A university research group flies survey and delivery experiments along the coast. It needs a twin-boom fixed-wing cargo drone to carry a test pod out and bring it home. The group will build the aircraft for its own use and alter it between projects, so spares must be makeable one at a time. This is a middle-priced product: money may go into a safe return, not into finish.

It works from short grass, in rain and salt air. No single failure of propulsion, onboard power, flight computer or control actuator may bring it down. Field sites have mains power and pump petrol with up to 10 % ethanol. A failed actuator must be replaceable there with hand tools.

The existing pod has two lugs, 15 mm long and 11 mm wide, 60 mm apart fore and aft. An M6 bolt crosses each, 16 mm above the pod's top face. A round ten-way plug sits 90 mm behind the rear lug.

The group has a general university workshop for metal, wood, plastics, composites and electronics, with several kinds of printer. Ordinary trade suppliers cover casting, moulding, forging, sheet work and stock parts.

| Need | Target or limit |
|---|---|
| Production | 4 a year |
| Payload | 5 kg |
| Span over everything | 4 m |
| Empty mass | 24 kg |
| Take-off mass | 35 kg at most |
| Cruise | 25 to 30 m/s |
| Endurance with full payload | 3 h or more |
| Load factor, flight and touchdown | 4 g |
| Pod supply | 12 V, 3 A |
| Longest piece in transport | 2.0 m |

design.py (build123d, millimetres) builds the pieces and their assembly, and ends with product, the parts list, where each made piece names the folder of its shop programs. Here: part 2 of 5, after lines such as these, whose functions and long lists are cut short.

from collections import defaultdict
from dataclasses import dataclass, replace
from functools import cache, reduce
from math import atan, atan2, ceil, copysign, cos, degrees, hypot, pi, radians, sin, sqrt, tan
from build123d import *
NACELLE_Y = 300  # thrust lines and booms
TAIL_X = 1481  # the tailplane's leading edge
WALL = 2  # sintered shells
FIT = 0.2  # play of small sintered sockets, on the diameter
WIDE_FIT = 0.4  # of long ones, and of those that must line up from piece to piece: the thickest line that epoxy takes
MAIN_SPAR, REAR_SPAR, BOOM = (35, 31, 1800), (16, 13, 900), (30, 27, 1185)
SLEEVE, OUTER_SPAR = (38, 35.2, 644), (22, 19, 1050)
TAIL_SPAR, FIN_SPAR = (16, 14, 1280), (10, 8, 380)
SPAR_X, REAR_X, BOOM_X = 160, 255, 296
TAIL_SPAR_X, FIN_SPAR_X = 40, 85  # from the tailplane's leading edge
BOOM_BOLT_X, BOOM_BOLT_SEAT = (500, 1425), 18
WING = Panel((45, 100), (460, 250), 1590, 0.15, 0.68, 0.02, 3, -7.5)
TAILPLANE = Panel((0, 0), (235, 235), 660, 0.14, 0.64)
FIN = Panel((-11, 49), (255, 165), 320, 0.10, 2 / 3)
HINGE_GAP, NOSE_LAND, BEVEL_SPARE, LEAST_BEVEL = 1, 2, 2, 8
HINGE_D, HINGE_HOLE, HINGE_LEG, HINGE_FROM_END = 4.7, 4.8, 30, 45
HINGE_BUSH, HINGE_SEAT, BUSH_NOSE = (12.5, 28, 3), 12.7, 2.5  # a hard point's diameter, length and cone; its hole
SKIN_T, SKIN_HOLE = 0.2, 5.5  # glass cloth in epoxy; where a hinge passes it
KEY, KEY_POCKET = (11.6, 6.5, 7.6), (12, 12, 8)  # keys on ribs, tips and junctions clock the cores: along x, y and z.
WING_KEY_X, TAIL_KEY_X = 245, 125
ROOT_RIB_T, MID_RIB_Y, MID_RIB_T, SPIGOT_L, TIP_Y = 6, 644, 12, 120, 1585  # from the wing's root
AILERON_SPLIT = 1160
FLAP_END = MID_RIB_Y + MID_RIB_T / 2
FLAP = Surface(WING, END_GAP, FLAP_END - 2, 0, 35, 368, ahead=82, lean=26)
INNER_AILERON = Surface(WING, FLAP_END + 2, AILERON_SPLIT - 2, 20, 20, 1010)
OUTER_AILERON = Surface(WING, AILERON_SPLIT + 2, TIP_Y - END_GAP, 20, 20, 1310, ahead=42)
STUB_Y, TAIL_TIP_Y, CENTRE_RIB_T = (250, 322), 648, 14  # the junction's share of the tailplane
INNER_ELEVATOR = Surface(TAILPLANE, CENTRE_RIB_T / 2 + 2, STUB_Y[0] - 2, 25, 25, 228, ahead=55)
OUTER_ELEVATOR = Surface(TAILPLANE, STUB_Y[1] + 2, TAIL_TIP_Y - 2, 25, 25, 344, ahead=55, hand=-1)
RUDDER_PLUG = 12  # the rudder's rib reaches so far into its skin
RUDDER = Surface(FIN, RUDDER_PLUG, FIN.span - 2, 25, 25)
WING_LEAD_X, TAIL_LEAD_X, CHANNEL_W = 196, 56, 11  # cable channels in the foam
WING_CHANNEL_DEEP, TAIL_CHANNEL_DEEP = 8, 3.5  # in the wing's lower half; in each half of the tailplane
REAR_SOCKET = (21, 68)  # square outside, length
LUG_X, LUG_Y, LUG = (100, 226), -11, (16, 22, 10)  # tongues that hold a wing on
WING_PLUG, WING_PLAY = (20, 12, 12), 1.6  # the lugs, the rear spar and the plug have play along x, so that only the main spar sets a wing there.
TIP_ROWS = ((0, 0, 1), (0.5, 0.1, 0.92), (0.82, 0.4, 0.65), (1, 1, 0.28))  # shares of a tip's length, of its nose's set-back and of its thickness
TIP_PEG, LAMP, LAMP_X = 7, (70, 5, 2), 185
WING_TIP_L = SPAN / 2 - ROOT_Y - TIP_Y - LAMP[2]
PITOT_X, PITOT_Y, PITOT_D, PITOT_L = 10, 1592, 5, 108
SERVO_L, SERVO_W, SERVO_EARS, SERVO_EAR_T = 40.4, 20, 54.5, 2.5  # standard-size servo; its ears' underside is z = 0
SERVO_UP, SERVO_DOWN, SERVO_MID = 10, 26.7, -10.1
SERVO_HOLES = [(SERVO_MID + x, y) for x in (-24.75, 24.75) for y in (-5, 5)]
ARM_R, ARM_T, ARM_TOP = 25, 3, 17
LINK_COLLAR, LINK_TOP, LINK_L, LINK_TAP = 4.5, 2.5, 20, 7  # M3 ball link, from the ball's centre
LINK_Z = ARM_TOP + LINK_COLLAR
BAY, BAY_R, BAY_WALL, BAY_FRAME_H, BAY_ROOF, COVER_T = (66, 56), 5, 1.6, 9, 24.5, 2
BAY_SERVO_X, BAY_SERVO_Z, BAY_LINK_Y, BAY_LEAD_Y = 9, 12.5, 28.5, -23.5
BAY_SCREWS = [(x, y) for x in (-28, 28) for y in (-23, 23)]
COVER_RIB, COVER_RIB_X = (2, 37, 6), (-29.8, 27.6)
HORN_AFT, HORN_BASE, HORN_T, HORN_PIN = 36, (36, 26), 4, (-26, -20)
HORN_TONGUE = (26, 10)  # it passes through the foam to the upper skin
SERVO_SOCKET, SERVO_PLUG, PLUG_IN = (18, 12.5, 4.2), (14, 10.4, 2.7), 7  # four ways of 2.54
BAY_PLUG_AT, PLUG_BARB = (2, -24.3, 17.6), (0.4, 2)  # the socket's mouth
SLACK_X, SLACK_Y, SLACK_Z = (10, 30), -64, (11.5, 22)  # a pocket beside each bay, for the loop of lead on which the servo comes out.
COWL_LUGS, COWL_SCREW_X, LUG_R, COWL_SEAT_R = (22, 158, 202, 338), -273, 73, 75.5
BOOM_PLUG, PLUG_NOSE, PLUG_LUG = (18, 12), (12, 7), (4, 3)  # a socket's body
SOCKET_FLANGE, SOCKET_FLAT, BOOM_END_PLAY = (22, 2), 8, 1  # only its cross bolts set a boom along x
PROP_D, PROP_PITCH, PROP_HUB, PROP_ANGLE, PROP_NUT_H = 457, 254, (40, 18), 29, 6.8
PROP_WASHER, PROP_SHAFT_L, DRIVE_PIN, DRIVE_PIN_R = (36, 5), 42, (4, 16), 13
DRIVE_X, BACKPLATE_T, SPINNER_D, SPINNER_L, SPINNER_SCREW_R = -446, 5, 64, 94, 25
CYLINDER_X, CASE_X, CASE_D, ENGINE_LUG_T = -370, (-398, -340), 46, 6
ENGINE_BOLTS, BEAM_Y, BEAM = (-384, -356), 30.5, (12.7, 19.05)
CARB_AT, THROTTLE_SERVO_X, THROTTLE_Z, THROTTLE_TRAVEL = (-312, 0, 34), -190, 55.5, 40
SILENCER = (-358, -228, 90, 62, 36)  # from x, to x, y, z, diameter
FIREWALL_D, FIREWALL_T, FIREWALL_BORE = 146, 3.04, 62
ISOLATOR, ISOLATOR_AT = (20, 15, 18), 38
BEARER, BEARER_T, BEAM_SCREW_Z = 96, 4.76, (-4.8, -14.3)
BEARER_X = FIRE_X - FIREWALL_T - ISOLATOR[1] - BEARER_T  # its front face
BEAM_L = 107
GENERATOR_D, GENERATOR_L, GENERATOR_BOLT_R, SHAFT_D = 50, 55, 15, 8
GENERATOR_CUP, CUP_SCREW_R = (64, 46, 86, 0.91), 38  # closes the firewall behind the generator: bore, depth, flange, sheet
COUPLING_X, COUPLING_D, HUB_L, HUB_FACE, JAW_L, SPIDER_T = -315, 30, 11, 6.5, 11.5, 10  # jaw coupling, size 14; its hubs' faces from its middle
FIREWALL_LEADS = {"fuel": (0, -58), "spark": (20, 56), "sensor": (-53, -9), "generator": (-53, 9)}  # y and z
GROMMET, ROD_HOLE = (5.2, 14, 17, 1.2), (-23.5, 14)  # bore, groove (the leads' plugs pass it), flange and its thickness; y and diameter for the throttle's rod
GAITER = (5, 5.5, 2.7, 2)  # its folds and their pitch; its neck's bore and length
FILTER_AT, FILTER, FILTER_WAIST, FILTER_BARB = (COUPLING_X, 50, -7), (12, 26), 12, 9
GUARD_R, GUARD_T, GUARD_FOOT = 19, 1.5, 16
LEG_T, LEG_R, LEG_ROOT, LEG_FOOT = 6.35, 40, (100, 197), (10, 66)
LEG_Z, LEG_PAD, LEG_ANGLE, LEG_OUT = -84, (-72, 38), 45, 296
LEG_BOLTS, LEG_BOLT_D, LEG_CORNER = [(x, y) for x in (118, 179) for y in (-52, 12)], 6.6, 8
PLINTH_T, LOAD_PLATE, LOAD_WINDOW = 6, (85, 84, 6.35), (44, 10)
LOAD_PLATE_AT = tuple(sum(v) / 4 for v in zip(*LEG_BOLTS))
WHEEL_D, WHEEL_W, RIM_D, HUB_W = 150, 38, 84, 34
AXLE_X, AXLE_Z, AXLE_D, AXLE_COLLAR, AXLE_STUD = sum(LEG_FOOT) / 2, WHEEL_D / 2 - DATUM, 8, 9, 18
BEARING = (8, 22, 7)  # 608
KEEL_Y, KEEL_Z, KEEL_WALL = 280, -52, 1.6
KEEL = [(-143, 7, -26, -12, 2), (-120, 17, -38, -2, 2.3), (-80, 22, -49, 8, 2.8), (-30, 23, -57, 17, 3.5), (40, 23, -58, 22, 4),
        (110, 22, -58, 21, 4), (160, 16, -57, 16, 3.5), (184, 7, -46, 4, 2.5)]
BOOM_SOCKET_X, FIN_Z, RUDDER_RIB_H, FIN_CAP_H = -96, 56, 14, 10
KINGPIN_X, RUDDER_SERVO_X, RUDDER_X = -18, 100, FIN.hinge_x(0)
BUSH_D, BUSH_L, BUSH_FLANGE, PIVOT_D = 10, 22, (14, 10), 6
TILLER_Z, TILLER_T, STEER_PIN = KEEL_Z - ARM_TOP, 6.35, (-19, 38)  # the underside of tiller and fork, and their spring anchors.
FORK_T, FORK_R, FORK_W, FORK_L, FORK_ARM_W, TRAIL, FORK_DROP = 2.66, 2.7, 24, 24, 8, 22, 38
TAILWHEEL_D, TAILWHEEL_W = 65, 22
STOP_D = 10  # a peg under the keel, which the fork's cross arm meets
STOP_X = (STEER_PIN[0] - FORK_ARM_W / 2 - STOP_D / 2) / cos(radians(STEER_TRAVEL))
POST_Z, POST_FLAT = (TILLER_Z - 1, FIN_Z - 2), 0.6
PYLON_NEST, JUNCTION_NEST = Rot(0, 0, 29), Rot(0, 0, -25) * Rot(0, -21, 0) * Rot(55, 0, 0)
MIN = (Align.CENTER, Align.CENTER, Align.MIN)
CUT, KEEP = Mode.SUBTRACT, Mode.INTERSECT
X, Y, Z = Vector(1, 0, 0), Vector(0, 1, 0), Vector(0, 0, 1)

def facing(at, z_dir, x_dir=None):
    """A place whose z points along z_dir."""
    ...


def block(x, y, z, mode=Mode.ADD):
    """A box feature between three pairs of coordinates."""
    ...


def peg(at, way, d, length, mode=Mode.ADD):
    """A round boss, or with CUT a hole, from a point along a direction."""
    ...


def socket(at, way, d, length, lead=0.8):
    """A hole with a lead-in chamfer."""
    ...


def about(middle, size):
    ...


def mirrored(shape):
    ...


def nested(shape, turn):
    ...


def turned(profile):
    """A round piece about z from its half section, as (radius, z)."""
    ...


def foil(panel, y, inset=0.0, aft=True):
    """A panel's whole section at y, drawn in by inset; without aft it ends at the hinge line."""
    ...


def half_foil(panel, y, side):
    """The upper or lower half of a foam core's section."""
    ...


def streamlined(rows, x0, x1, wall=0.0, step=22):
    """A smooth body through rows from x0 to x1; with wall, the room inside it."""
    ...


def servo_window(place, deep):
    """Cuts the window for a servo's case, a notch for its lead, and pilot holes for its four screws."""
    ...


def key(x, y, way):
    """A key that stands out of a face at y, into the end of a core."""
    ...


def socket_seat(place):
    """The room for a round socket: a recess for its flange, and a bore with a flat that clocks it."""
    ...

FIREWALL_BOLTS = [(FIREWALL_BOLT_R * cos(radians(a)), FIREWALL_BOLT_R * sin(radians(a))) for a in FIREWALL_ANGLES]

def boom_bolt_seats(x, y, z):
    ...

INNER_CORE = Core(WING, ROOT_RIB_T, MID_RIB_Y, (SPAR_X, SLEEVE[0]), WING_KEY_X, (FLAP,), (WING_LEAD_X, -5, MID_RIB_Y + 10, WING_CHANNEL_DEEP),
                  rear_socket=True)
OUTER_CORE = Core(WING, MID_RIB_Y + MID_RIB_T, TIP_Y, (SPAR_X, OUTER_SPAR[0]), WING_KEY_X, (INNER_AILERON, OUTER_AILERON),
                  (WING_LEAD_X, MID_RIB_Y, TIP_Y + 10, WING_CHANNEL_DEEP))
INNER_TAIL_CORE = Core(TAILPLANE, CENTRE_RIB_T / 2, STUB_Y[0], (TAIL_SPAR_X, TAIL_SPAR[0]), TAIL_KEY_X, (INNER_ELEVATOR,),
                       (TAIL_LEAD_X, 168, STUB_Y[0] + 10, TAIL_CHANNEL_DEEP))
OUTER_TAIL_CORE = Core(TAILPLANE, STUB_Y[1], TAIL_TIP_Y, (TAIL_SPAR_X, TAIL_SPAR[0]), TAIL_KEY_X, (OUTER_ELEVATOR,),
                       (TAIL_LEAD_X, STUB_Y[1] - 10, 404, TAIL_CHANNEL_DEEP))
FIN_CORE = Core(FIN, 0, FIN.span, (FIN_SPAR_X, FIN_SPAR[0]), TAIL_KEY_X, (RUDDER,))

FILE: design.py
SPLIT_HINGE_HOLE = 4.763  # for the fin's hinges, which lie in its parting face


@cache
def core_half(core, side):
    hole, depth = core.hinge_hole()
    with BuildPart() as half:
        loft([half_foil(core.panel, y, side) for y in (core.y0, core.y1)], ruled=True)
        peg((core.spar[0], core.y0, 0), Y, core.spar[1] + FIT, core.y1 - core.y0, CUT)
        for place, length, width, radius, deep in core.pockets(side):
            with BuildSketch(place):
                RectangleRounded(length, width, radius)
            extrude(amount=side * deep, mode=CUT)
        for place in core.hinges():
            with Locations(place):
                if core.panel.hinge_z == 0:
                    peg((0, 0, 0), -X, hole, depth, CUT)
                    with Locations(facing((-depth, 0, 0), -X)):
                        Sphere(hole / 2, arc_size1=0, align=MIN, mode=CUT)
                elif side < 0:
                    peg((0, 0, 0), -X, hole, depth, CUT)
    return half.part


def blade_section(surface, y, grown=0.0):
    """A control surface's section in the piece's coordinates; grown: outward by so much."""
    return Face(Wire.make_polygon(outset(surface.section(y), grown)))


def outset(corners, by):
    """The corners of a section, which run clockwise seen along y, with all its sides moved outward."""
    normals = [(b - a).normalized().cross(Y) for a, b in zip(corners, corners[1:] + corners[:1])]
    return [corner + (m + n) * (by / (1 + m.dot(n))) for corner, m, n in zip(corners, normals[-1:] + normals, normals)]


@cache
def control_surface(surface):
    own = surface.underside().location.inverse()
    with BuildPart() as piece:
        loft([blade_section(surface, y) for y in (0, surface.y1 - surface.y0)], ruled=True)
        with Locations(*[own * place for place in surface.hinges()]):
            peg((0, 0, 0), X, HINGE_SEAT if surface.hard_points() else HINGE_HOLE, HINGE_LEG + 1, CUT)
        if surface.link_y:
            with BuildSketch(own * surface.horn_place()):
                RectangleRounded(*(size + FIT for size in HORN_TONGUE), 5)
            extrude(amount=50, mode=CUT)
    return piece.part


def make_right_inner_wing_top():
    return core_half(INNER_CORE, 1)


def make_left_inner_wing_top():
    return mirrored(core_half(INNER_CORE, 1))


def make_right_inner_wing_bottom():
    return core_half(INNER_CORE, -1)


def make_left_inner_wing_bottom():
    return mirrored(core_half(INNER_CORE, -1))


def make_right_outer_wing_top():
    return core_half(OUTER_CORE, 1)


def make_left_outer_wing_top():
    return mirrored(core_half(OUTER_CORE, 1))


def make_right_outer_wing_bottom():
    return core_half(OUTER_CORE, -1)


def make_left_outer_wing_bottom():
    return mirrored(core_half(OUTER_CORE, -1))


def make_right_inner_tailplane_top():
    return core_half(INNER_TAIL_CORE, 1)


def make_left_inner_tailplane_top():
    return mirrored(core_half(INNER_TAIL_CORE, 1))


def make_right_inner_tailplane_bottom():
    return core_half(INNER_TAIL_CORE, -1)


def make_left_inner_tailplane_bottom():
    return mirrored(core_half(INNER_TAIL_CORE, -1))


def make_right_outer_tailplane_top():
    return core_half(OUTER_TAIL_CORE, 1)


def make_left_outer_tailplane_top():
    return mirrored(core_half(OUTER_TAIL_CORE, 1))


def make_right_outer_tailplane_bottom():
    return core_half(OUTER_TAIL_CORE, -1)


def make_left_outer_tailplane_bottom():
    return mirrored(core_half(OUTER_TAIL_CORE, -1))


def make_fin_port_half():
    return core_half(FIN_CORE, 1)


def make_fin_starboard_half():
    return core_half(FIN_CORE, -1)


def make_right_flap():
    return control_surface(FLAP)


def make_left_flap():
    return mirrored(control_surface(FLAP))


def make_right_inner_aileron():
    return control_surface(INNER_AILERON)


def make_left_inner_aileron():
    return mirrored(control_surface(INNER_AILERON))


def make_right_outer_aileron():
    return control_surface(OUTER_AILERON)


def make_left_outer_aileron():
    return mirrored(control_surface(OUTER_AILERON))


def make_right_inner_elevator():
    return control_surface(INNER_ELEVATOR)


def make_left_inner_elevator():
    return mirrored(control_surface(INNER_ELEVATOR))


def make_right_outer_elevator():
    return control_surface(OUTER_ELEVATOR)


def make_left_outer_elevator():
    return mirrored(control_surface(OUTER_ELEVATOR))


def make_rudder():
    return control_surface(RUDDER)


# ================================================================ Glass skins

INNER_WING_SKIN = replace(INNER_CORE, y0=0, y1=FLAP_END)  # a wing's skin covers the ribs too, and is in three lengths
MIDDLE_WING_SKIN = replace(OUTER_CORE, y0=FLAP_END, y1=AILERON_SPLIT, surfaces=(INNER_AILERON,))
OUTER_WING_SKIN = replace(OUTER_CORE, y0=AILERON_SPLIT, surfaces=(OUTER_AILERON,))
INNER_TAIL_SKIN, OUTER_TAIL_SKIN, FIN_SKIN = INNER_TAIL_CORE, OUTER_TAIL_CORE, FIN_CORE


def skin_point(panel, y, s, out):
    """A point that lies so far outside a core."""
    return panel.skin(y, s) + panel.way(y, s).normalized().cross(Y) * out


def core_section(panel, y, out):
    """A whole core's section, grown by out."""
    steps = [panel.cove(y) * k / 20 for k in range(-20, 21)]
    points = [skin_point(panel, y, s, out) for s in steps]
    for end in (0, -1):
        points[end] = Vector(panel.hinge_x(y) - HINGE_GAP + out, y, points[end].Z)
    return Face(Wire([Edge.make_spline(points, parameters=list(range(41))), Edge.make_line(points[-1], points[0])]))


def core_openings(core):
    """What is cut out of a core's skin, each as a place and an outline."""
    bays = [(surface.bay_place(), RectangleRounded(BAY[0] + FIT, BAY[1] + FIT, BAY_R)) for surface in core.surfaces if surface.link_y]
    return bays + [(place * facing((0, 0, 0), X), Circle(SKIN_HOLE / 2)) for place in core.hinges()]


def blade_openings(surface):
    own = surface.underside().location.inverse()
    horn = [(own * surface.horn_place(), RectangleRounded(*(size + FIT for size in HORN_TONGUE), 5))] if surface.link_y else []
    return horn + [(own * place * facing((0, 0, 0), X), Circle(SKIN_HOLE / 2)) for place in surface.hinges()]


def blade_skin_ends(surface):
    return -RUDDER_PLUG if surface is RUDDER else 0, surface.y1 - surface.y0


def wrap(section, ends, openings):
    """A skin between two y, round the sections that a function gives."""
    with BuildPart() as skin:
        loft([section(y, SKIN_T) for y in ends], ruled=True)
        loft([section(y, 0) for y in ends], ruled=True, mode=CUT)
        for place, outline in openings:
            extrude(place * outline, amount=6, both=True, mode=CUT)
    return skin.part


@cache
def core_skin(core):
    return wrap(lambda y, out: core_section(core.panel, y, out), (core.y0, core.y1), core_openings(core))


@cache
def blade_skin(surface):
    return wrap(lambda y, out: blade_section(surface, y, out), blade_skin_ends(surface), blade_openings(surface))


def make_right_inner_wing_skin():
    return core_skin(INNER_WING_SKIN)


def make_left_inner_wing_skin():
    return mirrored(core_skin(INNER_WING_SKIN))


def make_right_middle_wing_skin():
    return core_skin(MIDDLE_WING_SKIN)


def make_left_middle_wing_skin():
    return mirrored(core_skin(MIDDLE_WING_SKIN))


def make_right_outer_wing_skin():
    return core_skin(OUTER_WING_SKIN)


def make_left_outer_wing_skin():
    return mirrored(core_skin(OUTER_WING_SKIN))


def make_right_inner_tailplane_skin():
    return core_skin(INNER_TAIL_SKIN)


def make_left_inner_tailplane_skin():
    return mirrored(core_skin(INNER_TAIL_SKIN))


def make_right_outer_tailplane_skin():
    return core_skin(OUTER_TAIL_SKIN)


def make_left_outer_tailplane_skin():
    return mirrored(core_skin(OUTER_TAIL_SKIN))


def make_right_flap_skin():
    return blade_skin(FLAP)


def make_left_flap_skin():
    return mirrored(blade_skin(FLAP))


def make_right_inner_aileron_skin():
    return blade_skin(INNER_AILERON)


def make_left_inner_aileron_skin():
    return mirrored(blade_skin(INNER_AILERON))


def make_right_outer_aileron_skin():
    return blade_skin(OUTER_AILERON)


def make_left_outer_aileron_skin():
    return mirrored(blade_skin(OUTER_AILERON))


def make_right_inner_elevator_skin():
    return blade_skin(INNER_ELEVATOR)


def make_left_inner_elevator_skin():
    return mirrored(blade_skin(INNER_ELEVATOR))


def make_right_outer_elevator_skin():
    return blade_skin(OUTER_ELEVATOR)


def make_left_outer_elevator_skin():
    return mirrored(blade_skin(OUTER_ELEVATOR))


def make_fin_skin():
    return core_skin(FIN_SKIN)


def make_rudder_skin():
    return blade_skin(RUDDER)


# ================================================================ Ribs, tips and tail junctions


def rib_holes(panel, y, length, holes):
    for x, d in holes:
        peg((x, y, (panel.height(x, y, 1) + panel.height(x, y, -1)) / 2), Y, d, length, CUT)


def wing_rib(y, thick):
    """It ends where the cores end."""
    with BuildPart() as rib:
        loft([foil(WING, end, aft=False) for end in (y, y + thick)], ruled=True)
        with Locations(WING.hinge_place(y)):
            block((-HINGE_GAP, 5), (-5, thick + 5), (-50, 50), CUT)
    return rib.part


@cache
def make_right_root_rib():
    with BuildPart() as rib:
        add(wing_rib(0, ROOT_RIB_T))
        block(about(REAR_X, REAR_SOCKET[0]), (ROOT_RIB_T, REAR_SOCKET[1]), about(0, REAR_SOCKET[0]))
        for x in LUG_X:
            block(about(x, LUG[0]), (-LUG[1], 0), about(0, LUG[2]))
            peg((x, LUG_Y, -LUG[2] / 2), Z, 5, LUG[2], CUT)
        chamfer(rib.edges().group_by(Axis.Y)[0], 1)
        peg((SPAR_X, 0, 0), Y, SLEEVE[0] + WIDE_FIT, ROOT_RIB_T, CUT)
        with BuildSketch(Plane((REAR_X, 0, 0), X, Y)):  # the rear spar holds the wing's angle, and is free along x
            SlotOverall(REAR_SPAR[0] + WING_PLAY, REAR_SPAR[0] + WIDE_FIT)
        extrude(amount=REAR_SOCKET[1] - 4, mode=CUT)
        socket((REAR_X, 0, 0), Y, REAR_SPAR[0] + WIDE_FIT, 1.2, 1.2)
        block(about(WING_LEAD_X, WING_PLUG[0] + FIT), (0, ROOT_RIB_T), about(0, WING_PLUG[2] + FIT), CUT)
        rib_holes(WING, 0, ROOT_RIB_T, ((74, 18), (124, 22), (292, 32), (332, 26)))
    return rib.part


def make_left_root_rib():
    return mirrored(make_right_root_rib())


@cache
def make_right_middle_rib():
    """Joins the two cores; its spigot leads the outer spar's load into the sleeve."""
    with BuildPart() as rib:
        add(wing_rib(MID_RIB_Y, MID_RIB_T))
        peg((SPAR_X, MID_RIB_Y, 0), -Y, SLEEVE[1] - WIDE_FIT, SPIGOT_L)
        chamfer(rib.edges().group_by(Axis.Y)[0], 1)
        key(WING_KEY_X, MID_RIB_Y, -1)
        key(WING_KEY_X, MID_RIB_Y + MID_RIB_T, 1)
        socket((SPAR_X, MID_RIB_Y + MID_RIB_T, 0), -Y, OUTER_SPAR[0] + WIDE_FIT, SPIGOT_L + MID_RIB_T)
        peg((WING_LEAD_X, MID_RIB_Y, -WING_CHANNEL_DEEP / 2), Y, 14, MID_RIB_T, CUT)
        rib_holes(WING, MID_RIB_Y, MID_RIB_T, ((90, 20), (120, 32), (221, 28), (272, 34), (304, 18)))
    return rib.part


def make_left_middle_rib():
    return mirrored(make_right_middle_rib())


def tip_cap(core, length, set_back, wall=0.0):
    """A rounded tip, located by a peg in the end of the spar's groove and clocked by a key."""
    panel, y0, spar = core.panel, core.y1, core.spar

    def section(out, back, thin, inset=0.0):
        nose, chord = panel.station(y0 + out * length)
        return foil(replace(panel, nose=(nose + back * set_back,) * 2, chord=(chord - back * set_back,) * 2, thick=panel.thick * thin),
                    y0 + out * length, inset)

    with BuildPart() as cap:
        loft([section(*row) for row in TIP_ROWS])
        if wall:
            loft([section(wall / length, 0, 1, wall), section(0.62, 0.25, 0.82, wall)], ruled=True, mode=CUT)
            for ahead in (20, 45):  # the powder leaves by these
                rib_holes(panel, y0, wall + 1, [(core.key_x - ahead, 16)])
        peg((spar[0], y0, 0), -Y, spar[1], TIP_PEG)
        key(core.key_x, y0, -1)
    return cap.part


@cache
def make_right_wing_tip():
    with BuildPart() as tip:
        add(tip_cap(OUTER_CORE, WING_TIP_L, 22, WALL))
        peg((PITOT_X + PITOT_L - 2, PITOT_Y, 0), -X, PITOT_D + 3, 22)
        peg((PITOT_X + PITOT_L, PITOT_Y, 0), -X, PITOT_D + 0.1, 30, CUT)
        peg((LAMP_X, TIP_Y + WING_TIP_L, 0), -Y, 3, WING_TIP_L / 2, CUT)
    return tip.part


def make_left_wing_tip():
    return mirrored(make_right_wing_tip())


def make_tail_tip():
    return tip_cap(OUTER_TAIL_CORE, TAILPLANE.span - TAIL_TIP_Y, 8, KEEL_WALL)


def make_fin_cap():
    return tip_cap(FIN_CORE, FIN_CAP_H, 12)


def make_tail_centre_rib():
    y = CENTRE_RIB_T / 2
    with BuildPart() as room:
        extrude(foil(TAILPLANE, -y, WALL, aft=False), amount=CENTRE_RIB_T, dir=Y)
        for x, width in ((TAIL_SPAR_X, TAIL_SPAR[0] + 2 * WALL), (TAIL_KEY_X, KEY[0])):
            block(about(x, width), (-y, y), (-20, 20), CUT)
        block((TAIL_KEY_X, TAILPLANE.hinge_x(0) + 1), (-y, y), (-20, 20), CUT)
    with BuildPart() as rib:
        extrude(foil(TAILPLANE, -y), amount=CENTRE_RIB_T, dir=Y)
        with Locations(facing((TAILPLANE.hinge_x(0), 0, 0), X)):  # the finger between the inner elevators
            add(turned([(0, 0), (y - 1, 0), (y - 1, 88), (3, 97), (0, 97)]))
        add(room.part, mode=CUT)
        peg((TAIL_SPAR_X, -y, 0), Y, TAIL_SPAR[0] + WIDE_FIT, CENTRE_RIB_T, CUT)
        rib_holes(TAILPLANE, -y, CENTRE_RIB_T, ((141, 16),))
        for way in (1, -1):
            key(TAIL_KEY_X, way * y, way)
    return rib.part


FIN_PLACE = Plane((0, 0, FIN_Z), X, -Y).location  # from the keel's middle line
RUDDER_SERVO = facing((RUDDER_SERVO_X, 0, KEEL_Z), -Z)
BOOM_END = BOOM_X + BOOM[2] - TAIL_X
TAIL_SOCKET_X = BOOM_END + BOOM_END_PLAY
RUDDER_PLUG_AT = (RUDDER_SERVO_X - 8, 14, KEEL_Z + 8)  # on the shelf beside the servo's window
FIN_SPAR_FOOT = FIN_Z + FIN.span - TIP_PEG - 1 - FIN_SPAR[2]

@cache
def tail_junction():
    """Holds boom, tailplane, fin, rudder servo and tailwheel; y = 0 is the middle of its keel."""
    boom_y, (y0, y1) = NACELLE_Y - KEEL_Y, (y - KEEL_Y for y in STUB_Y)
    bolt_x, fin_root = BOOM_BOLT_X[1] - TAIL_X, Pos(0, 0, -FIN_Z) * FIN_PLACE
    with BuildPart() as fin_room:
        extrude(fin_root * foil(FIN, 0, KEEL_WALL, aft=False), amount=FIN_Z - WALL, dir=Z)
        block((RUDDER_X - 11, RUDDER_X + 5), (-20, 20), (0, FIN_Z), CUT)
    with BuildPart() as room:
        add(streamlined(KEEL, KEEL[0][0] + 6, KEEL[-1][0] - 4, KEEL_WALL, 16))
        extrude(foil(TAILPLANE, y0 + WALL, KEEL_WALL), amount=y1 - y0 - 2 * WALL, dir=Y)
        add(fin_room.part)
        block((-150, 190), (-30, 30), (-70, KEEL_Z + WALL), CUT)
        block(about(RUDDER_SERVO_X + SERVO_MID, SERVO_EARS + 6), about(0, SERVO_W + 2), (-70, KEEL_Z + 8), CUT)
        block((RUDDER_PLUG_AT[0] - SERVO_SOCKET[0], RUDDER_PLUG_AT[0]), (0, 30), (-70, RUDDER_PLUG_AT[2]), CUT)
        peg((KEEL[0][0], boom_y, 0), X, BOOM[0] + 5, TAIL_SOCKET_X + BOOM_PLUG[1] - KEEL[0][0], CUT)
        peg((bolt_x, boom_y, -60), Z, 16, 90, CUT)
        peg((TAIL_SPAR_X, y0, 0), Y, TAIL_SPAR[0] + 4, y1 - y0, CUT)
        peg((FIN_SPAR_X, 0, FIN_SPAR_FOOT - 2), Z, FIN_SPAR[0] + 4, FIN_Z - FIN_SPAR_FOOT + 2, CUT)
        block(about(FIN_SPAR_X, KEEL_WALL), (y0, y1), (FIN_SPAR_FOOT - 2, FIN_Z), CUT)
        peg((KINGPIN_X, 0, KEEL_Z), Z, BUSH_D + 6, 45, CUT)
        peg((RUDDER_X, 0, KEEL_Z), Z, BUSH_D + 5, 80, CUT)
    with BuildPart() as fin_stub:
        extrude(fin_root * foil(FIN, 0, aft=False), amount=FIN_Z, dir=Z)
        block((RUDDER_X - 9, RUDDER_X + 5), (-20, 20), (0, FIN_Z), CUT)
    with BuildPart() as junction:
        add(streamlined(KEEL, KEEL[0][0], KEEL[-1][0], 0, 16))
        block((-150, 190), (-30, 30), (-70, KEEL_Z), CUT)
        extrude(foil(TAILPLANE, y0), amount=y1 - y0, dir=Y)
        add(fin_stub.part)
        with Locations(facing((BOOM_SOCKET_X, boom_y, 0), X)):
            length, r = TAIL_SOCKET_X + BOOM_PLUG[1] - BOOM_SOCKET_X, BOOM[0] / 2 + 3
            add(turned([(0, 0), (r - 1, 0), (r, 12), (r, length + 1), (r - 6, length + 15), (0, length + 15)]))
        peg((bolt_x, boom_y, -BOOM_BOLT_SEAT), Z, 11, 2 * BOOM_BOLT_SEAT)
        add(room.part, mode=CUT)
        peg((KINGPIN_X + STOP_X, 0, TILLER_Z), Z, STOP_D, KEEL_Z + WALL - TILLER_Z)
        key(TAIL_KEY_X, y0, -1)
        key(TAIL_KEY_X, y1, 1)
        with Locations(FIN_PLACE):
            key(TAIL_KEY_X, 0, 1)
        socket((BOOM_SOCKET_X, boom_y, 0), X, BOOM[0] + WIDE_FIT, TAIL_SOCKET_X - BOOM_SOCKET_X, 0.5)
        peg((BOOM_SOCKET_X, boom_y, 0), -X, BOOM[0] + 1, BOOM_SOCKET_X - KEEL[0][0], CUT)
        add(socket_seat(facing((TAIL_SOCKET_X, boom_y, 0), X, Z)), mode=CUT)
        boom_bolt_seats(bolt_x, boom_y, 0)
        socket((TAIL_SPAR_X, y0, 0), Y, TAIL_SPAR[0] + WIDE_FIT, y1 - y0)
        socket((FIN_SPAR_X, 0, FIN_Z), -Z, FIN_SPAR[0] + WIDE_FIT, FIN_Z - FIN_SPAR_FOOT)
        for y in (y0, y1 - WALL - 1):
            peg((TAIL_LEAD_X + 1, y, 0), Y, 10, WALL + 1, CUT)
            peg((104, y, 0), Y, 16, WALL + 1, CUT)
        socket((KINGPIN_X, 0, KEEL_Z), Z, BUSH_D + 0.1, BUSH_L + 3, 0.5)
        socket((RUDDER_X, 0, KEEL_Z), Z, BUSH_D + 0.1, BUSH_L + 0.5, 0.5)
        peg((RUDDER_X, 0, KEEL_Z), Z, PIVOT_D + 0.4, 90, CUT)
        servo_window(RUDDER_SERVO, 10)
    return junction.part


def make_right_tail_junction():
    return nested(tail_junction(), JUNCTION_NEST)


def make_left_tail_junction():
    return mirrored(make_right_tail_junction())


def make_rudder_rib():
    """The rudder's foot, which takes the flatted top of its post and hands the torque to the skin."""
    foot, top = (RUDDER.underside() * blade_section(RUDDER, y) for y in (-RUDDER_PLUG, 0))
    with BuildPart() as rib:
        loft([foot, top], ruled=True)
        extrude(foot, amount=RUDDER_RIB_H, dir=-Y)
        with BuildSketch(Plane((RUDDER_X, RUDDER_PLUG, 0), X, -Y)):  # lightening
            Polygon(*[(x, way * half) for way in (1, -1) for x, half in ((11, 5.5), (55, 1.5))[::way]], align=None)
        extrude(amount=RUDDER_PLUG + RUDDER_RIB_H - WALL, mode=CUT)
        peg((RUDDER_X, -RUDDER_RIB_H - 0.5, 0), Y, 13, RUDDER_RIB_H - 0.5)
        with BuildSketch(Plane((RUDDER_X, POST_Z[1] - FIN_Z, 0), X, -Y)):
            Circle(PIVOT_D / 2 + 0.05)
            with Locations((PIVOT_D - POST_FLAT + 0.05, 0)):
                Rectangle(PIVOT_D, PIVOT_D, mode=CUT)
        extrude(amount=RUDDER_RIB_H, mode=CUT)
    return rib.part


# ================================================================ Servo bays, linkages and hinges


def make_servo_box():
    """A frame that is bonded into the foam and takes the cover's screws; a tab on one wall carries the servo's socket."""
    with BuildPart() as box:
        with BuildSketch(Plane.XY.offset(COVER_T)):
            RectangleRounded(*BAY, BAY_R)
            RectangleRounded(BAY[0] - 2 * BAY_WALL, BAY[1] - 2 * BAY_WALL, BAY_R - BAY_WALL, mode=CUT)
            with Locations(*BAY_SCREWS):
                Circle(3.8)
                Circle(0.9, mode=CUT)
        extrude(amount=BAY_FRAME_H)
        block(about(0, 2 * SLACK_X[0]), (-BAY[1] / 2, BAY_WALL - BAY[1] / 2), (COVER_T, BAY_ROOF - 1))
    return box.part


BAY_SERVO = facing((BAY_SERVO_X, BAY_LINK_Y - LINK_Z, BAY_SERVO_Z), Y)


@cache
def make_right_servo_cover():
    with BuildPart() as cover:
        with BuildSketch():
            RectangleRounded(BAY[0] - 0.4, BAY[1] - 0.4, BAY_R)
            with Locations(*BAY_SCREWS):
                Circle(1.25, mode=CUT)
            with Locations((BAY_SERVO_X, BAY_LINK_Y - LINK_COLLAR - ARM_T / 2)):
                RectangleRounded(29, ARM_T + 1.6, 1, mode=CUT)
        extrude(amount=COVER_T)
        with Locations(*[(x, 0, COVER_T) for x in COVER_RIB_X]):  # ribs lead the posts' load to the screws
            Box(*COVER_RIB, align=MIN)
        with Locations(BAY_SERVO):  # two posts for the servo's ears
            for way in (1, -1):
                block(about(SERVO_MID + way * (SERVO_L / 2 + 4.5), 8.4), (-SERVO_W / 2 + 0.5, BAY_SERVO_Z - COVER_T), (-9, 0))
            for x, y in SERVO_HOLES:
                peg((x, y, 0), -Z, 2.3, 9, CUT)
    return cover.part


def make_left_servo_cover():
    return mirrored(make_right_servo_cover())


def horn(surface):
    """Its base is bonded to the lower skin, and its tongue to the foam and to the upper skin."""
    own, y = Plane(surface.horn_place()), surface.horn_place().position.Y
    front, back = (own.to_local_coords(corner) for corner in surface.corners(y)[1:3])
    with BuildPart() as piece:
        with BuildSketch(Plane.XY.offset(-SKIN_T)):
            SlotOverall(*HORN_TONGUE)
        extrude(amount=front.Z)
        along = Vector(back.X - front.X, 0, back.Z - front.Z)
        split(bisect_by=Plane((front.X, 0, front.Z - FIT / 2), along, along.cross(Y)), keep=Keep.BOTTOM)
        with BuildSketch(Plane.XZ):
            with Locations(HORN_PIN):
                Circle(4.5)
            with Locations((0, -1.5)):
                Rectangle(HORN_BASE[0] - 4, 1)
            make_hull()
        extrude(amount=HORN_T / 2, both=True)
        with BuildSketch(Plane.XY.offset(-SKIN_T)):
            SlotOverall(*HORN_BASE)
        extrude(amount=-2)
        peg((HORN_PIN[0], -HORN_T, HORN_PIN[1]), Y, 3.2, 2 * HORN_T, CUT)
    return piece.part


def make_horn():
    """For the elevators."""
    return horn(INNER_ELEVATOR)


def make_flap_horn():
    return horn(FLAP)


def make_inner_aileron_horn():
    return horn(INNER_AILERON)


def make_outer_aileron_horn():
    return horn(OUTER_AILERON)


HINGE_BUSH_PROFILE = [(HINGE_HOLE / 2, 0), (HINGE_BUSH[0] / 2, 0), (HINGE_BUSH[0] / 2, HINGE_BUSH[1] - HINGE_BUSH[2]), (HINGE_HOLE / 2 + 0.5, HINGE_BUSH[1]),
                      (HINGE_HOLE / 2, HINGE_BUSH[1])]


def make_hinge_bush():
    """A hard point under the skin. In a core its flat end is bonded to the cove's web; in a control surface its cone lies in the nose."""
    return turned(HINGE_BUSH_PROFILE)


def make_servo_socket():
    """z = 0 is its mouth. Two chamfered corners key the plug, and its barb snaps into the wall."""
    with BuildPart() as half:
        block(about(0, SERVO_SOCKET[1]), about(0, SERVO_SOCKET[2]), (-SERVO_SOCKET[0], 0))
        add(make_servo_plug(), mode=CUT)
    return half.part


def make_servo_plug():
    with BuildPart() as half:
        block(about(0, SERVO_PLUG[1]), about(0, SERVO_PLUG[2]), (-PLUG_IN, SERVO_PLUG[0] - PLUG_IN))
        chamfer(half.edges().filter_by(Axis.Z).group_by(Axis.Y)[0], 0.7)
        face, (rise, run) = SERVO_PLUG[2] / 2, PLUG_BARB
        with BuildSketch(Plane.YZ):
            Polygon((face, -2 - run), (face + rise, -2), (face, -2), align=None)
        extrude(amount=1.5, both=True)
    return half.part


def make_servo():
    with BuildPart() as case:
        block(about(SERVO_MID, SERVO_L), about(0, SERVO_W), (-SERVO_DOWN, SERVO_UP))
        fillet(case.edges().filter_by(Axis.Z), 1)
        with BuildSketch():
            with Locations((SERVO_MID, 0)):
                RectangleRounded(SERVO_EARS, SERVO_W, 1.6)
            with Locations(*SERVO_HOLES):
                Circle(1.6, mode=CUT)
        extrude(amount=SERVO_EAR_T)
        peg((0, 0, SERVO_UP), Z, 13, 1.6)
        peg((0, 0, SERVO_UP - 4), Z, 6, 6, CUT)
    return case.part


def lever(shaft_from):
    """A shaft with an arm along x, drilled for a ball link's screw."""
    with BuildPart() as arm:
        with BuildSketch(Plane.XY.offset(ARM_TOP - ARM_T)):
            with Locations((ARM_R / 2, 0)):
                SlotCenterToCenter(ARM_R, 7)
            with Locations((ARM_R, 0)):
                Circle(1.55, mode=CUT)
        extrude(amount=ARM_T)
        peg((0, 0, ARM_TOP), -Z, 9, ARM_T + 0.8)
        peg((0, 0, shaft_from), Z, 5.9, ARM_TOP + 1.2 - shaft_from)
    return arm.part


def make_servo_output():
    return lever(SERVO_UP - 3.9)


def make_link_eye():
    with BuildPart() as eye:
        Cylinder(4.75, 4)
        peg((4, 0, 0), X, 5.6, LINK_L - 4)
        Sphere(3.05, mode=CUT)
        peg((LINK_TAP, 0, 0), X, 3, LINK_L - LINK_TAP, CUT)
    return eye.part


def make_link_ball():
    with BuildPart() as ball:
        Sphere(3)
        block((-4, 4), (-4, 4), (LINK_TOP, 4), CUT)
        add(turned([(0, -LINK_COLLAR), (2.75, -LINK_COLLAR), (2.15, -2.8), (2.15, LINK_TOP), (0, LINK_TOP)]))
        Cylinder(1.55, 12, mode=CUT)
    return ball.part


def hinge_leg(way, cheeks, r):
    with BuildPart() as leg:
        with Locations(facing((0, 0, 0), X * way)):
            add(turned([(0, 3), (HINGE_D / 2, 3), (HINGE_D / 2, HINGE_LEG - 4), (0.6, HINGE_LEG), (0, HINGE_LEG)]))
        for y0, y1 in cheeks:
            block((0, way * 3.5), (y0, y1), (-1, 1))
            peg((0, y0, 0), Y, 2 * r, y1 - y0)
    return leg.part


def make_hinge_tongue():
    with BuildPart() as tongue:
        add(hinge_leg(-1, [(-0.7, 0.7)], 2))
        peg((0, -1, 0), Y, 1.3, 2, CUT)
    return tongue.part


def make_hinge_fork():
    with BuildPart() as fork:
        add(hinge_leg(1, [(-1.6, -0.8), (0.8, 1.6)], 1.6))
        peg((0, -1, 0), Y, 1.2, 2)
    return fork.part


# ================================================================ Engine, generator and propeller


def make_engine():
    """Crankcase, cylinder, head, inlet pipe and carburettor of a 40 cc four-stroke."""
    carb_x, _, carb_z = CARB_AT
    with BuildPart() as engine:
        peg((DRIVE_X + 12.5, 0, 0), X, 34, CASE_X[0] - DRIVE_X - 12.5)
        peg((CASE_X[0], 0, 0), X, CASE_D, CASE_X[1] - CASE_X[0])
        block((ENGINE_BOLTS[0] - 8, ENGINE_BOLTS[1] + 8), about(0, 2 * BEAM_Y + 12), (0, ENGINE_LUG_T))
        peg((CYLINDER_X, 0, 12), Z, 40, 74)
        for z in range(32, 85, 6):  # fins
            peg((CYLINDER_X, 0, z), Z, 58, 2)
        with BuildSketch(Plane.XY.offset(85)):  # head
            with Locations((CYLINDER_X - 4, 0)):
                RectangleRounded(60, 52, 12)
        extrude(amount=22)
        with BuildSketch(Plane.XY.offset(107)):  # rocker cover
            with Locations((CYLINDER_X - 14, 0)):
                RectangleRounded(40, 36, 8)
        extrude(amount=12, taper=10)
        for y in (-9, 9):  # push rod tubes
            peg((CYLINDER_X - 30, y, 10), Z, 6, 76)
        peg((CYLINDER_X + 22, 14, 100), X, 13, 26)  # plug cap
        peg((CYLINDER_X + 37, 0, carb_z - 7), Z, 14, 100 - carb_z + 4)  # inlet pipe
        peg((CYLINDER_X + 22, 0, 91), X, 12, 15)
        block(about(carb_x, 26), about(0, 26), (carb_z - 13, carb_z + 13))
        peg((CYLINDER_X + 37, 0, carb_z), X, 12, 10)
        peg((carb_x + 13, 0, carb_z), X, 20, 8)
        peg((carb_x + 21, 0, carb_z), -X, 14, 10, CUT)
        peg((carb_x, 13, carb_z), Y, 4, 7)  # fuel nipple
        block(about(-420, 10), (-21, -15), about(0, 8))  # Hall sensor
        peg((carb_x, 0, carb_z + 13), -Z, 6, 22, CUT)
        peg((CYLINDER_X, 26, 96), -Y, 12, 8, CUT)  # exhaust port
        peg((DRIVE_X, 0, 0), X, 12.1, CASE_X[1] - DRIVE_X, CUT)
        for x in ENGINE_BOLTS:
            for y in (-BEAM_Y, BEAM_Y):
                peg((x, y, 0), Z, 4.3, ENGINE_LUG_T, CUT)
    return engine.part


SHAFT_FLAT = SHAFT_D / 2 - 0.5  # from the axis
PROP_PLACE = facing((DRIVE_X, 0, 0), -X) * Rot(0, 0, PROP_ANGLE)
DRIVE_PINS = [(x, 0, (BACKPLATE_T - DRIVE_PIN[1]) / 2) for x in (-DRIVE_PIN_R, DRIVE_PIN_R)]  # in the backplate; they key the propeller to the engine


def drive_pin_holes(d):
    for x, y, z in DRIVE_PINS:
        peg((x, y, z - 1), Z, d, DRIVE_PIN[1] + 2, CUT)


def make_crankshaft():
    with BuildPart() as shaft:
        peg((DRIVE_X, 0, 0), -X, SHAFT_D, PROP_SHAFT_L)  # M8 x 1
        peg((DRIVE_X, 0, 0), X, PROP_WASHER[0], 12)  # drive washer
        with Locations(PROP_PLACE):
            drive_pin_holes(DRIVE_PIN[0] + 0.1)
        peg((DRIVE_X, 0, 0), X, 12, CASE_X[1] + 1 - DRIVE_X)
        peg((CASE_X[1] + 0.2, 0, 0), X, 16, COUPLING_X - HUB_FACE - HUB_L - CASE_X[1] - 0.2)
        peg((COUPLING_X - HUB_FACE, 0, 0), -X, SHAFT_D - 0.02, HUB_L)
        block((COUPLING_X - HUB_FACE - HUB_L + 1, COUPLING_X), (SHAFT_FLAT, SHAFT_D), about(0, SHAFT_D), CUT)
    return shaft.part


def make_throttle_lever():
    return lever(-8)


def make_silencer():
    x0, x1, y, z, d = SILENCER
    with BuildPart() as silencer:
        with Locations(facing((x0, y, z), X)):
            add(turned([(0, 0), (8, 0), (d / 2, 14), (d / 2, x1 - x0 - 34), (6, x1 - x0 - 14), (6, x1 - x0), (4.5, x1 - x0), (4.5, x1 - x0 - 20),
                        (0, x1 - x0 - 20)]))
        with BuildLine() as header:
            FilletPolyline((CYLINDER_X, 18, 96), (CYLINDER_X, y - 25, 96), (CYLINDER_X - 4, y, z), (x0 + 12, y, z), radius=9)
        with BuildSketch(Plane((CYLINDER_X, 18, 96), X, Y)):
            Circle(6)
        sweep(path=header.line)
    return silencer.part


GENERATOR_BOLTS = [(GENERATOR_BOLT_R * cos(radians(a)), GENERATOR_BOLT_R * sin(radians(a))) for a in range(45, 360, 90)]
ISOLATORS = [(y, z) for y in (-ISOLATOR_AT, ISOLATOR_AT) for z in (-ISOLATOR_AT, ISOLATOR_AT)]
BEAM_SCREWS = [(y, z) for y in (-BEAM_Y, BEAM_Y) for z in BEAM_SCREW_Z]
GENERATOR_X = BEARER_X + BEARER_T


def make_generator_stator():
    with BuildPart() as stator:
        add(turned([(4.05, 0), (GENERATOR_D / 2, 0), (GENERATOR_D / 2, 10), (20, 10), (20, GENERATOR_L - 4.2), (4.05, GENERATOR_L - 4.2)]))
        for x, y in GENERATOR_BOLTS:
            peg((x, y, 0), Z, 4, 8, CUT)
    return stator.part


def make_generator_rotor():
    tip = COUPLING_X + HUB_FACE - GENERATOR_X
    with BuildPart() as rotor:
        add(turned([(0, tip), (3.99, tip), (3.99, GENERATOR_L - 4), (20.5, GENERATOR_L - 4), (20.5, 11), (GENERATOR_D / 2, 11),
                    (GENERATOR_D / 2, GENERATOR_L - 2),
                    (GENERATOR_D / 2 - 2, GENERATOR_L), (0, GENERATOR_L)]))
        block((SHAFT_FLAT, SHAFT_D), about(0, SHAFT_D), (tip, tip + HUB_L - 1), CUT)
    return rotor.part


def sectors(count, first, inner, z, height):
    """Jaws or lobes of 45 degrees round the coupling's axis."""
    with BuildSketch(Plane.XY.offset(z)) as lobes:
        for k in range(count):
            ends = [Vector(COUPLING_D, 0).rotate(Axis.Z, first + 360 * k / count + turn) for turn in (-22.5, 22.5)]
            Polygon((0, 0), *ends, align=None)
        Circle(COUPLING_D / 2, mode=KEEP)
        Circle(inner / 2, mode=CUT)
    extrude(lobes.sketch, amount=height)


def make_coupling_hub():
    """z = 0 is the face that its two jaws stand on."""
    with BuildPart() as hub:
        add(ring(COUPLING_D, SHAFT_D, HUB_L))
        sectors(2, 0, 16, -JAW_L, JAW_L)
        peg((0, 0, HUB_L / 2), X, 4, COUPLING_D, CUT)
    return hub.part


def make_coupling_spider():
    with BuildPart() as spider:
        add(ring(16, 10, SPIDER_T))
        sectors(4, 45, 12, 0, SPIDER_T)
    return spider.part


def make_coupling_guard():
    """A sleeve that keeps fingers and hoses off the coupling. Its feet are as thick as the engine's lugs, and one carries the fuel filter's clip."""
    start, end, (x, y, z) = CASE_X[1] + 1, BEARER_X - 0.5, FILTER_AT
    beside, waist = BEAM_Y + BEAM[0] / 2 + WIDE_FIT, about(z, FILTER_WAIST - FIT)
    with BuildPart() as guard:
        peg((start, 0, 0), X, 2 * (GUARD_R + GUARD_T), end - start)
        block(about(COUPLING_X, GUARD_FOOT), (-beside, beside + 4), (0, ENGINE_LUG_T))
        block(about(x, 6), (beside, beside + 4), (waist[0], 0))
        with BuildSketch(Plane.XY.offset(waist[0])):
            with Locations((x, y)):
                Circle(FILTER[0] / 2 + 1.6)
                Rectangle(6, y - beside, align=(Align.CENTER, Align.MAX))
                Circle(FILTER[0] / 2, mode=CUT)
                Rectangle(FILTER[0] - 1.2, FILTER[0], align=(Align.CENTER, Align.MIN), mode=CUT)
        extrude(amount=waist[1] - waist[0])
        peg((start, 0, 0), X, 2 * GUARD_R, end - start, CUT)
        for way in (1, -1):
            peg((COUPLING_X, way * BEAM_Y, 0), Z, 4.3, ENGINE_LUG_T, CUT)
    return guard.part


CUP_SCREWS = [(CUP_SCREW_R * cos(radians(a)), CUP_SCREW_R * sin(radians(a))) for a in range(0, 360, 90)]
CUP_CORNER = 4


def make_generator_cup():
    """z = 0 is its floor, seen from inside; its flange lies on the firewall's back."""
    bore, deep, flange, thick = GENERATOR_CUP
    with BuildPart() as cup:
        with BuildSketch(Plane.XZ):
            with BuildLine():
                FilletPolyline((0, 0), (bore / 2, 0), (bore / 2, deep), (flange / 2, deep), radius=CUP_CORNER / 2 + thick)
                FilletPolyline((0, -thick), (bore / 2 + thick, -thick), (bore / 2 + thick, deep - thick), (flange / 2, deep - thick),
                               radius=(CUP_CORNER / 2 + 2 * thick, CUP_CORNER / 2))
                Line((0, 0), (0, -thick))
                Line((flange / 2, deep), (flange / 2, deep - thick))
            make_face()
        revolve(axis=Axis.Z)
        for x, y in CUP_SCREWS:
            peg((x, y, deep), -Z, 3.4, thick, CUT)
    return cup.part


def make_bearer_plate():
    """Its x and y are the nacelle's y and z."""
    with BuildPart() as plate:
        with BuildSketch():
            RectangleRounded(BEARER, BEARER, 10)
            Circle(6, mode=CUT)
            with Locations(*GENERATOR_BOLTS, *BEAM_SCREWS):
                Circle(2.25, mode=CUT)
            with Locations(*ISOLATORS):
                Circle(3.3, mode=CUT)
            with Locations((0, CARB_AT[2]), (0, -CARB_AT[2])):  # air for the carburettor and the generator
                SlotOverall(40, 16, mode=CUT)
        extrude(amount=BEARER_T)
    return plate.part


BEAM_TAP, BEAM_DRILL, BEAM_HOLE = 13, 15.5, 4.3


def tapped(at, way, d, core, tap, drill):
    peg(at, way, core, drill, CUT)
    peg(at, way, d, tap, CUT)


def make_bearer_beam():
    """x = 0 at the bearer plate, z = 0 under the engine's lug."""
    with BuildPart() as beam:
        block((-BEAM_L, 0), about(0, BEAM[0]), (-BEAM[1], 0))
        for x in (*ENGINE_BOLTS, COUPLING_X):
            peg((x - BEARER_X, 0, 0), -Z, BEAM_HOLE, BEAM[1], CUT)
        for z in BEAM_SCREW_Z:
            tapped((0, 0, z), -X, 4, 3.3, BEAM_TAP, BEAM_DRILL)
    return beam.part


def make_firewall():
    """Its x and y are the nacelle's y and z."""
    with BuildPart() as wall:
        with BuildSketch():
            Circle(FIREWALL_D / 2)
            Circle(FIREWALL_BORE / 2, mode=CUT)
            with Locations(*FIREWALL_BOLTS):
                Circle(2.75, mode=CUT)
            with Locations(*ISOLATORS):
                Circle(3.3, mode=CUT)
            with Locations(*CUP_SCREWS):
                Circle(1.7, mode=CUT)
            with Locations(*FIREWALL_LEADS.values()):
                Circle(GROMMET[1] / 2, mode=CUT)
            with Locations((ROD_HOLE[0], THROTTLE_Z)):
                Circle(ROD_HOLE[1] / 2, mode=CUT)
            for angle in COWL_LUGS:
                with Locations(Rot(0, 0, angle) * Pos(LUG_R, 0)):
                    RectangleRounded(17.4, 13.4, 1, mode=CUT)
        extrude(amount=FIREWALL_T)
    return wall.part


def make_grommet():
    bore, groove, flange, lip = GROMMET
    side = [(bore / 2, FIREWALL_T / 2 + lip), (flange / 2 - lip, FIREWALL_T / 2 + lip), (flange / 2, FIREWALL_T / 2), (groove / 2, FIREWALL_T / 2)]
    return turned(side + [(r, -z) for r, z in side[::-1]])


def make_rod_gaiter():
    """Bellows that seal the throttle's rod in the firewall; the neck is stretched over the rod. z = 0 is the middle of the wall."""
    (_, groove, flange, lip), (folds, pitch, neck_d, neck_l) = GROMMET, GAITER
    half, off = FIREWALL_T / 2, ARM_R + ROD_HOLE[0]
    rows = [(k * pitch / 2, (groove / 2 - 1) / (1 + k % 2)) for k in range(2 * folds)] + [(folds * pitch + z, neck_d / 2) for z in (0, neck_l)]
    with BuildPart() as gaiter:
        add(turned([(groove / 2 - 1, -half - lip), (flange / 2 - lip, -half - lip), (flange / 2, -half), (groove / 2, -half), (groove / 2, half),
                    (flange / 2, half), (flange / 2 - lip, half + lip), (groove / 2 - 1, half + lip)]))
        for mode, wall in ((Mode.ADD, 0.8), (CUT, 0)):
            for z, r in rows:
                with BuildSketch(Pos(-off * min(z / folds / pitch, 1), 0, half + lip + z)):
                    Circle(r + wall)
            loft(ruled=True, mode=mode)
    return gaiter.part


def buffer(d, height, stud, thread):
    """A rubber buffer between two studs."""
    return turned([(0, -stud), (thread / 2, -stud), (thread / 2, 0), (d / 2, 0), (d / 2, height), (thread / 2, height), (thread / 2, height + stud),
                   (0, height + stud)])


def make_isolator():
    return buffer(*ISOLATOR, 6)


BLADE = ((14, 25, 14), (45, 34, 10), (90, 42, 6.5), (140, 39, 4.5), (185, 30, 3.2), (215, 19, 2.2), (PROP_D / 2, 8, 1.4))  # radius, chord, thickness


def make_propeller():
    """z points forward from the drive washer, as in the spinner and its backplate."""
    middle = BACKPLATE_T + PROP_HUB[1] / 2
    with BuildPart() as blade:
        for r, chord, thick in BLADE:
            with BuildSketch(Plane.YZ.offset(r).shift_origin((r, 0, middle))):
                Ellipse(chord / 2, thick / 2, rotation=min(degrees(atan(PROP_PITCH / (2 * pi * r))), 24))
        loft()
    with BuildPart() as propeller:
        peg((0, 0, BACKPLATE_T), Z, *PROP_HUB)
        with PolarLocations(0, 2):
            add(blade.part)
        peg((0, 0, 0), Z, SHAFT_D + 0.1, 30, CUT)
        drive_pin_holes(DRIVE_PIN[0] + 0.1)
    return propeller.part


def make_drive_pin():
    """ISO 8742: the grooves swell the middle third, which sits in the backplate."""
    r, (low, high) = DRIVE_PIN[0] / 2, about(DRIVE_PIN[1] / 2, BACKPLATE_T)
    return turned([(0, 0), (r - 0.4, 0), (r, 0.6), (r, low), (r + 0.02, low), (r + 0.02, high), (r, high), (r, DRIVE_PIN[1] - 0.6), (r - 0.4, DRIVE_PIN[1]),
                   (0, DRIVE_PIN[1])])


PROP_WASHER_PROFILE = [(SHAFT_D / 2 + 0.1, 0), (PROP_WASHER[0] / 2, 0), (PROP_WASHER[0] / 2, PROP_WASHER[1] - 1), (PROP_WASHER[0] / 2 - 1, PROP_WASHER[1]),
                       (SHAFT_D / 2 + 0.1, PROP_WASHER[1])]


def make_propeller_washer():
    return turned(PROP_WASHER_PROFILE)


BACKPLATE_PROFILE = [(SHAFT_D / 2 + 0.05, 0), (SPINNER_D / 2 - 0.4, 0), (SPINNER_D / 2, 0.4), (SPINNER_D / 2, BACKPLATE_T - 2),
                     (SPINNER_D / 2 - WALL - 0.1, BACKPLATE_T - 2),
                     (SPINNER_D / 2 - WALL - 0.1, BACKPLATE_T), (SHAFT_D / 2 + 0.05, BACKPLATE_T)]
SPINNER_SEAT = BACKPLATE_T + 10


def make_spinner_backplate():
    with BuildPart() as plate:
        add(turned(BACKPLATE_PROFILE))
        for y in (-SPINNER_SCREW_R, SPINNER_SCREW_R):
            peg((0, y, 0), Z, 3, BACKPLATE_T, CUT)
        drive_pin_holes(DRIVE_PIN[0])
    return plate.part


def ogive(r, base, tip):
    with BuildPart() as cone:
        with BuildSketch(Plane.XZ):
            with BuildLine():
                Polyline((0, tip), (0, base), (r, base), (r, BACKPLATE_T + 1))
                Bezier((r, BACKPLATE_T + 1), (r, 0.45 * tip), (0.3 * r, tip), (0, tip))
            make_face()
        revolve(axis=Axis.Z)
    return cone.part


def make_spinner():
    tip = BACKPLATE_T + SPINNER_L
    with BuildPart() as room:
        add(ogive(SPINNER_D / 2 - WALL, 0, tip - 4))
        for y in (-SPINNER_SCREW_R, SPINNER_SCREW_R):
            block(about(0, 9), (copysign(PROP_HUB[0] / 2 + 0.5, y), 2 * y), (BACKPLATE_T, tip), CUT)
    with BuildPart() as spinner:
        add(ogive(SPINNER_D / 2, BACKPLATE_T - 2, tip))
        add(room.part, mode=CUT)
        with BuildSketch(Plane.YZ):  # the blades pass here
            RectangleRounded(35, 2 * (BACKPLATE_T + PROP_HUB[1] + 1), 5)
        extrude(amount=SPINNER_D, both=True, mode=CUT)
        for y in (-SPINNER_SCREW_R, SPINNER_SCREW_R):
            peg((0, y, BACKPLATE_T), Z, 3.3, tip, CUT)
            peg((0, y, SPINNER_SEAT), Z, 6.2, tip, CUT)
    return spinner.part


# ================================================================ Landing gear

LEG_SLOPE = (LEG_OUT - LEG_T - LEG_R - LEG_PAD[1]) / cos(radians(LEG_ANGLE))  # the straight between the bends
LEG_KNEE = Vector(0, LEG_PAD[1], LEG_Z - LEG_T - LEG_R)  # centres of the two bends
LEG_ANKLE = LEG_KNEE + Vector(0, cos(radians(LEG_ANGLE)), -sin(radians(LEG_ANGLE))) * LEG_SLOPE


def bend(centre, axis, inward, radius, thick, ends, angle):
    """A bend of sheet about an axis, starting on the side that inward points from."""
    corners = [centre + axis * along - inward * r for along, r in zip((*ends, *ends[::-1]), (radius, radius, radius + thick, radius + thick))]
    revolve(Face(Wire.make_polygon(corners)), Axis(centre, axis * copysign(1, angle)), abs(angle))


@cache
def make_right_leg():
    down = (LEG_ANKLE - LEG_KNEE).normalized()
    outward = X.cross(down)
    with BuildPart() as leg:
        block(LEG_ROOT, LEG_PAD, (LEG_Z - LEG_T, LEG_Z))
        fillet(leg.edges().filter_by(Axis.Z).group_by(Axis.Y)[0], LEG_CORNER)
        bend(LEG_KNEE, X, -Z, LEG_R, LEG_T, LEG_ROOT, -LEG_ANGLE)
        with BuildSketch(Plane(LEG_KNEE + outward * LEG_R, X, outward)):
            Polygon((LEG_ROOT[0], 0), (LEG_ROOT[1], 0), (LEG_FOOT[1], LEG_SLOPE), (LEG_FOOT[0], LEG_SLOPE), align=None)
        extrude(amount=LEG_T)
        bend(LEG_ANKLE, X, -outward, LEG_R, LEG_T, LEG_FOOT, LEG_ANGLE - 90)
        block(LEG_FOOT, (LEG_OUT - LEG_T, LEG_OUT), (AXLE_Z, LEG_ANKLE.Z))
        peg((AXLE_X, LEG_OUT, AXLE_Z), -Y, LEG_FOOT[1] - LEG_FOOT[0], LEG_T)
        peg((AXLE_X, LEG_OUT, AXLE_Z), -Y, AXLE_D + 0.4, LEG_T, CUT)
        for x, y in LEG_BOLTS:
            peg((x, y, LEG_Z), -Z, LEG_BOLT_D, LEG_T, CUT)
    return leg.part


def make_left_leg():
    return mirrored(make_right_leg())


LOAD_PLATE_HOLES = [(x - LOAD_PLATE_AT[0], y - LOAD_PLATE_AT[1]) for x, y in LEG_BOLTS]


def make_load_plate():
    with BuildPart() as plate:
        with BuildSketch():
            RectangleRounded(*LOAD_PLATE[:2], 8)
            RectangleRounded(LOAD_WINDOW[0], *LOAD_WINDOW, mode=CUT)
            with Locations(*LOAD_PLATE_HOLES):
                Circle(3, mode=CUT)
        extrude(amount=LOAD_PLATE[2])
    return plate.part


CLIP_Z, CLIP_GROOVE, AXLE_SPANNER, RELIEF = AXLE_COLLAR + HUB_W + 0.1, (6, 0.8), 13, 2.5  # DIN 6799 groove; spanner flats; thread relief
AXLE_END, AXLE_COLLAR_D, AXLE_SHOULDER_D, AXLE_SEAT_D = CLIP_Z + 3, 17, 11, AXLE_D - 0.02


def stud(d, tip, shoulder, relief, deep):
    """The half section of a threaded end, from its tip up to a shoulder; chamfer and relief are deep."""
    return [(0, tip), (d / 2 - deep, tip), (d / 2, tip + deep), (d / 2, shoulder - relief), (d / 2 - deep, shoulder - relief),
            (d / 2 - deep, shoulder)]


AXLE_PROFILE = stud(AXLE_D, -AXLE_STUD, 0, RELIEF, 0.8) + [(d / 2, z) for d, z in (
    (AXLE_COLLAR_D, 0), (AXLE_COLLAR_D, AXLE_COLLAR - 1), (AXLE_SHOULDER_D, AXLE_COLLAR - 1), (AXLE_SHOULDER_D, AXLE_COLLAR),
                                                                                   (AXLE_SEAT_D, AXLE_COLLAR),
    (AXLE_SEAT_D, CLIP_Z), (CLIP_GROOVE[0], CLIP_Z), (CLIP_GROOVE[0], CLIP_Z + CLIP_GROOVE[1]), (AXLE_SEAT_D, CLIP_Z + CLIP_GROOVE[1]),
    (AXLE_SEAT_D, AXLE_END - 0.5), (AXLE_SEAT_D - 1, AXLE_END), (0, AXLE_END))]

def make_axle():
    """z points outward from the leg; the M8 stud passes through it."""
    with BuildPart() as axle:
        add(turned(AXLE_PROFILE))
        for way in (1, -1):
            block(about(0, AXLE_COLLAR_D), (way * AXLE_SPANNER / 2, way * AXLE_COLLAR_D), (0, AXLE_COLLAR), CUT)
    return axle.part


def tyre(d, width, rim):
    with BuildPart() as ring:
        with BuildSketch(Plane.XZ):
            with Locations(((d + rim) / 4, 0)):
                Rectangle((d - rim) / 2, width)
            fillet(vertices().group_by(Axis.X)[-1], 0.46 * width)
            fillet(vertices().group_by(Axis.X)[0], 0.1 * width)
        revolve(axis=Axis.Z)
    return ring.part


def make_main_tyre():
    return tyre(WHEEL_D, WHEEL_W, RIM_D)


def make_main_hub():
    seat, half = (BEARING[1] - 0.06) / 2, HUB_W / 2
    side = [(8, half - BEARING[2]), (seat, half - BEARING[2]), (seat, half), (15, half), (17, 3), (RIM_D / 2 - 4, 3), (RIM_D / 2 - 2, 15),
            (RIM_D / 2, 15)]
    with BuildPart() as hub:
        add(turned(side + [(r, -z) for r, z in side[::-1]]))
        with PolarLocations(27, 6):
            Cylinder(7, HUB_W, mode=CUT)
    return hub.part


def make_tailwheel():
    with BuildPart() as wheel:
        add(tyre(TAILWHEEL_D, TAILWHEEL_W, 30))
        Cylinder(16, TAILWHEEL_W - 6)
        Cylinder(6, FORK_W - 0.6)
        Cylinder(PIVOT_D / 2 + 0.05, FORK_W, mode=CUT)
    return wheel.part


FORK_FLAT, FORK_STRAIGHT, FORK_EYE = FORK_W / 2 - FORK_R, 6, 6
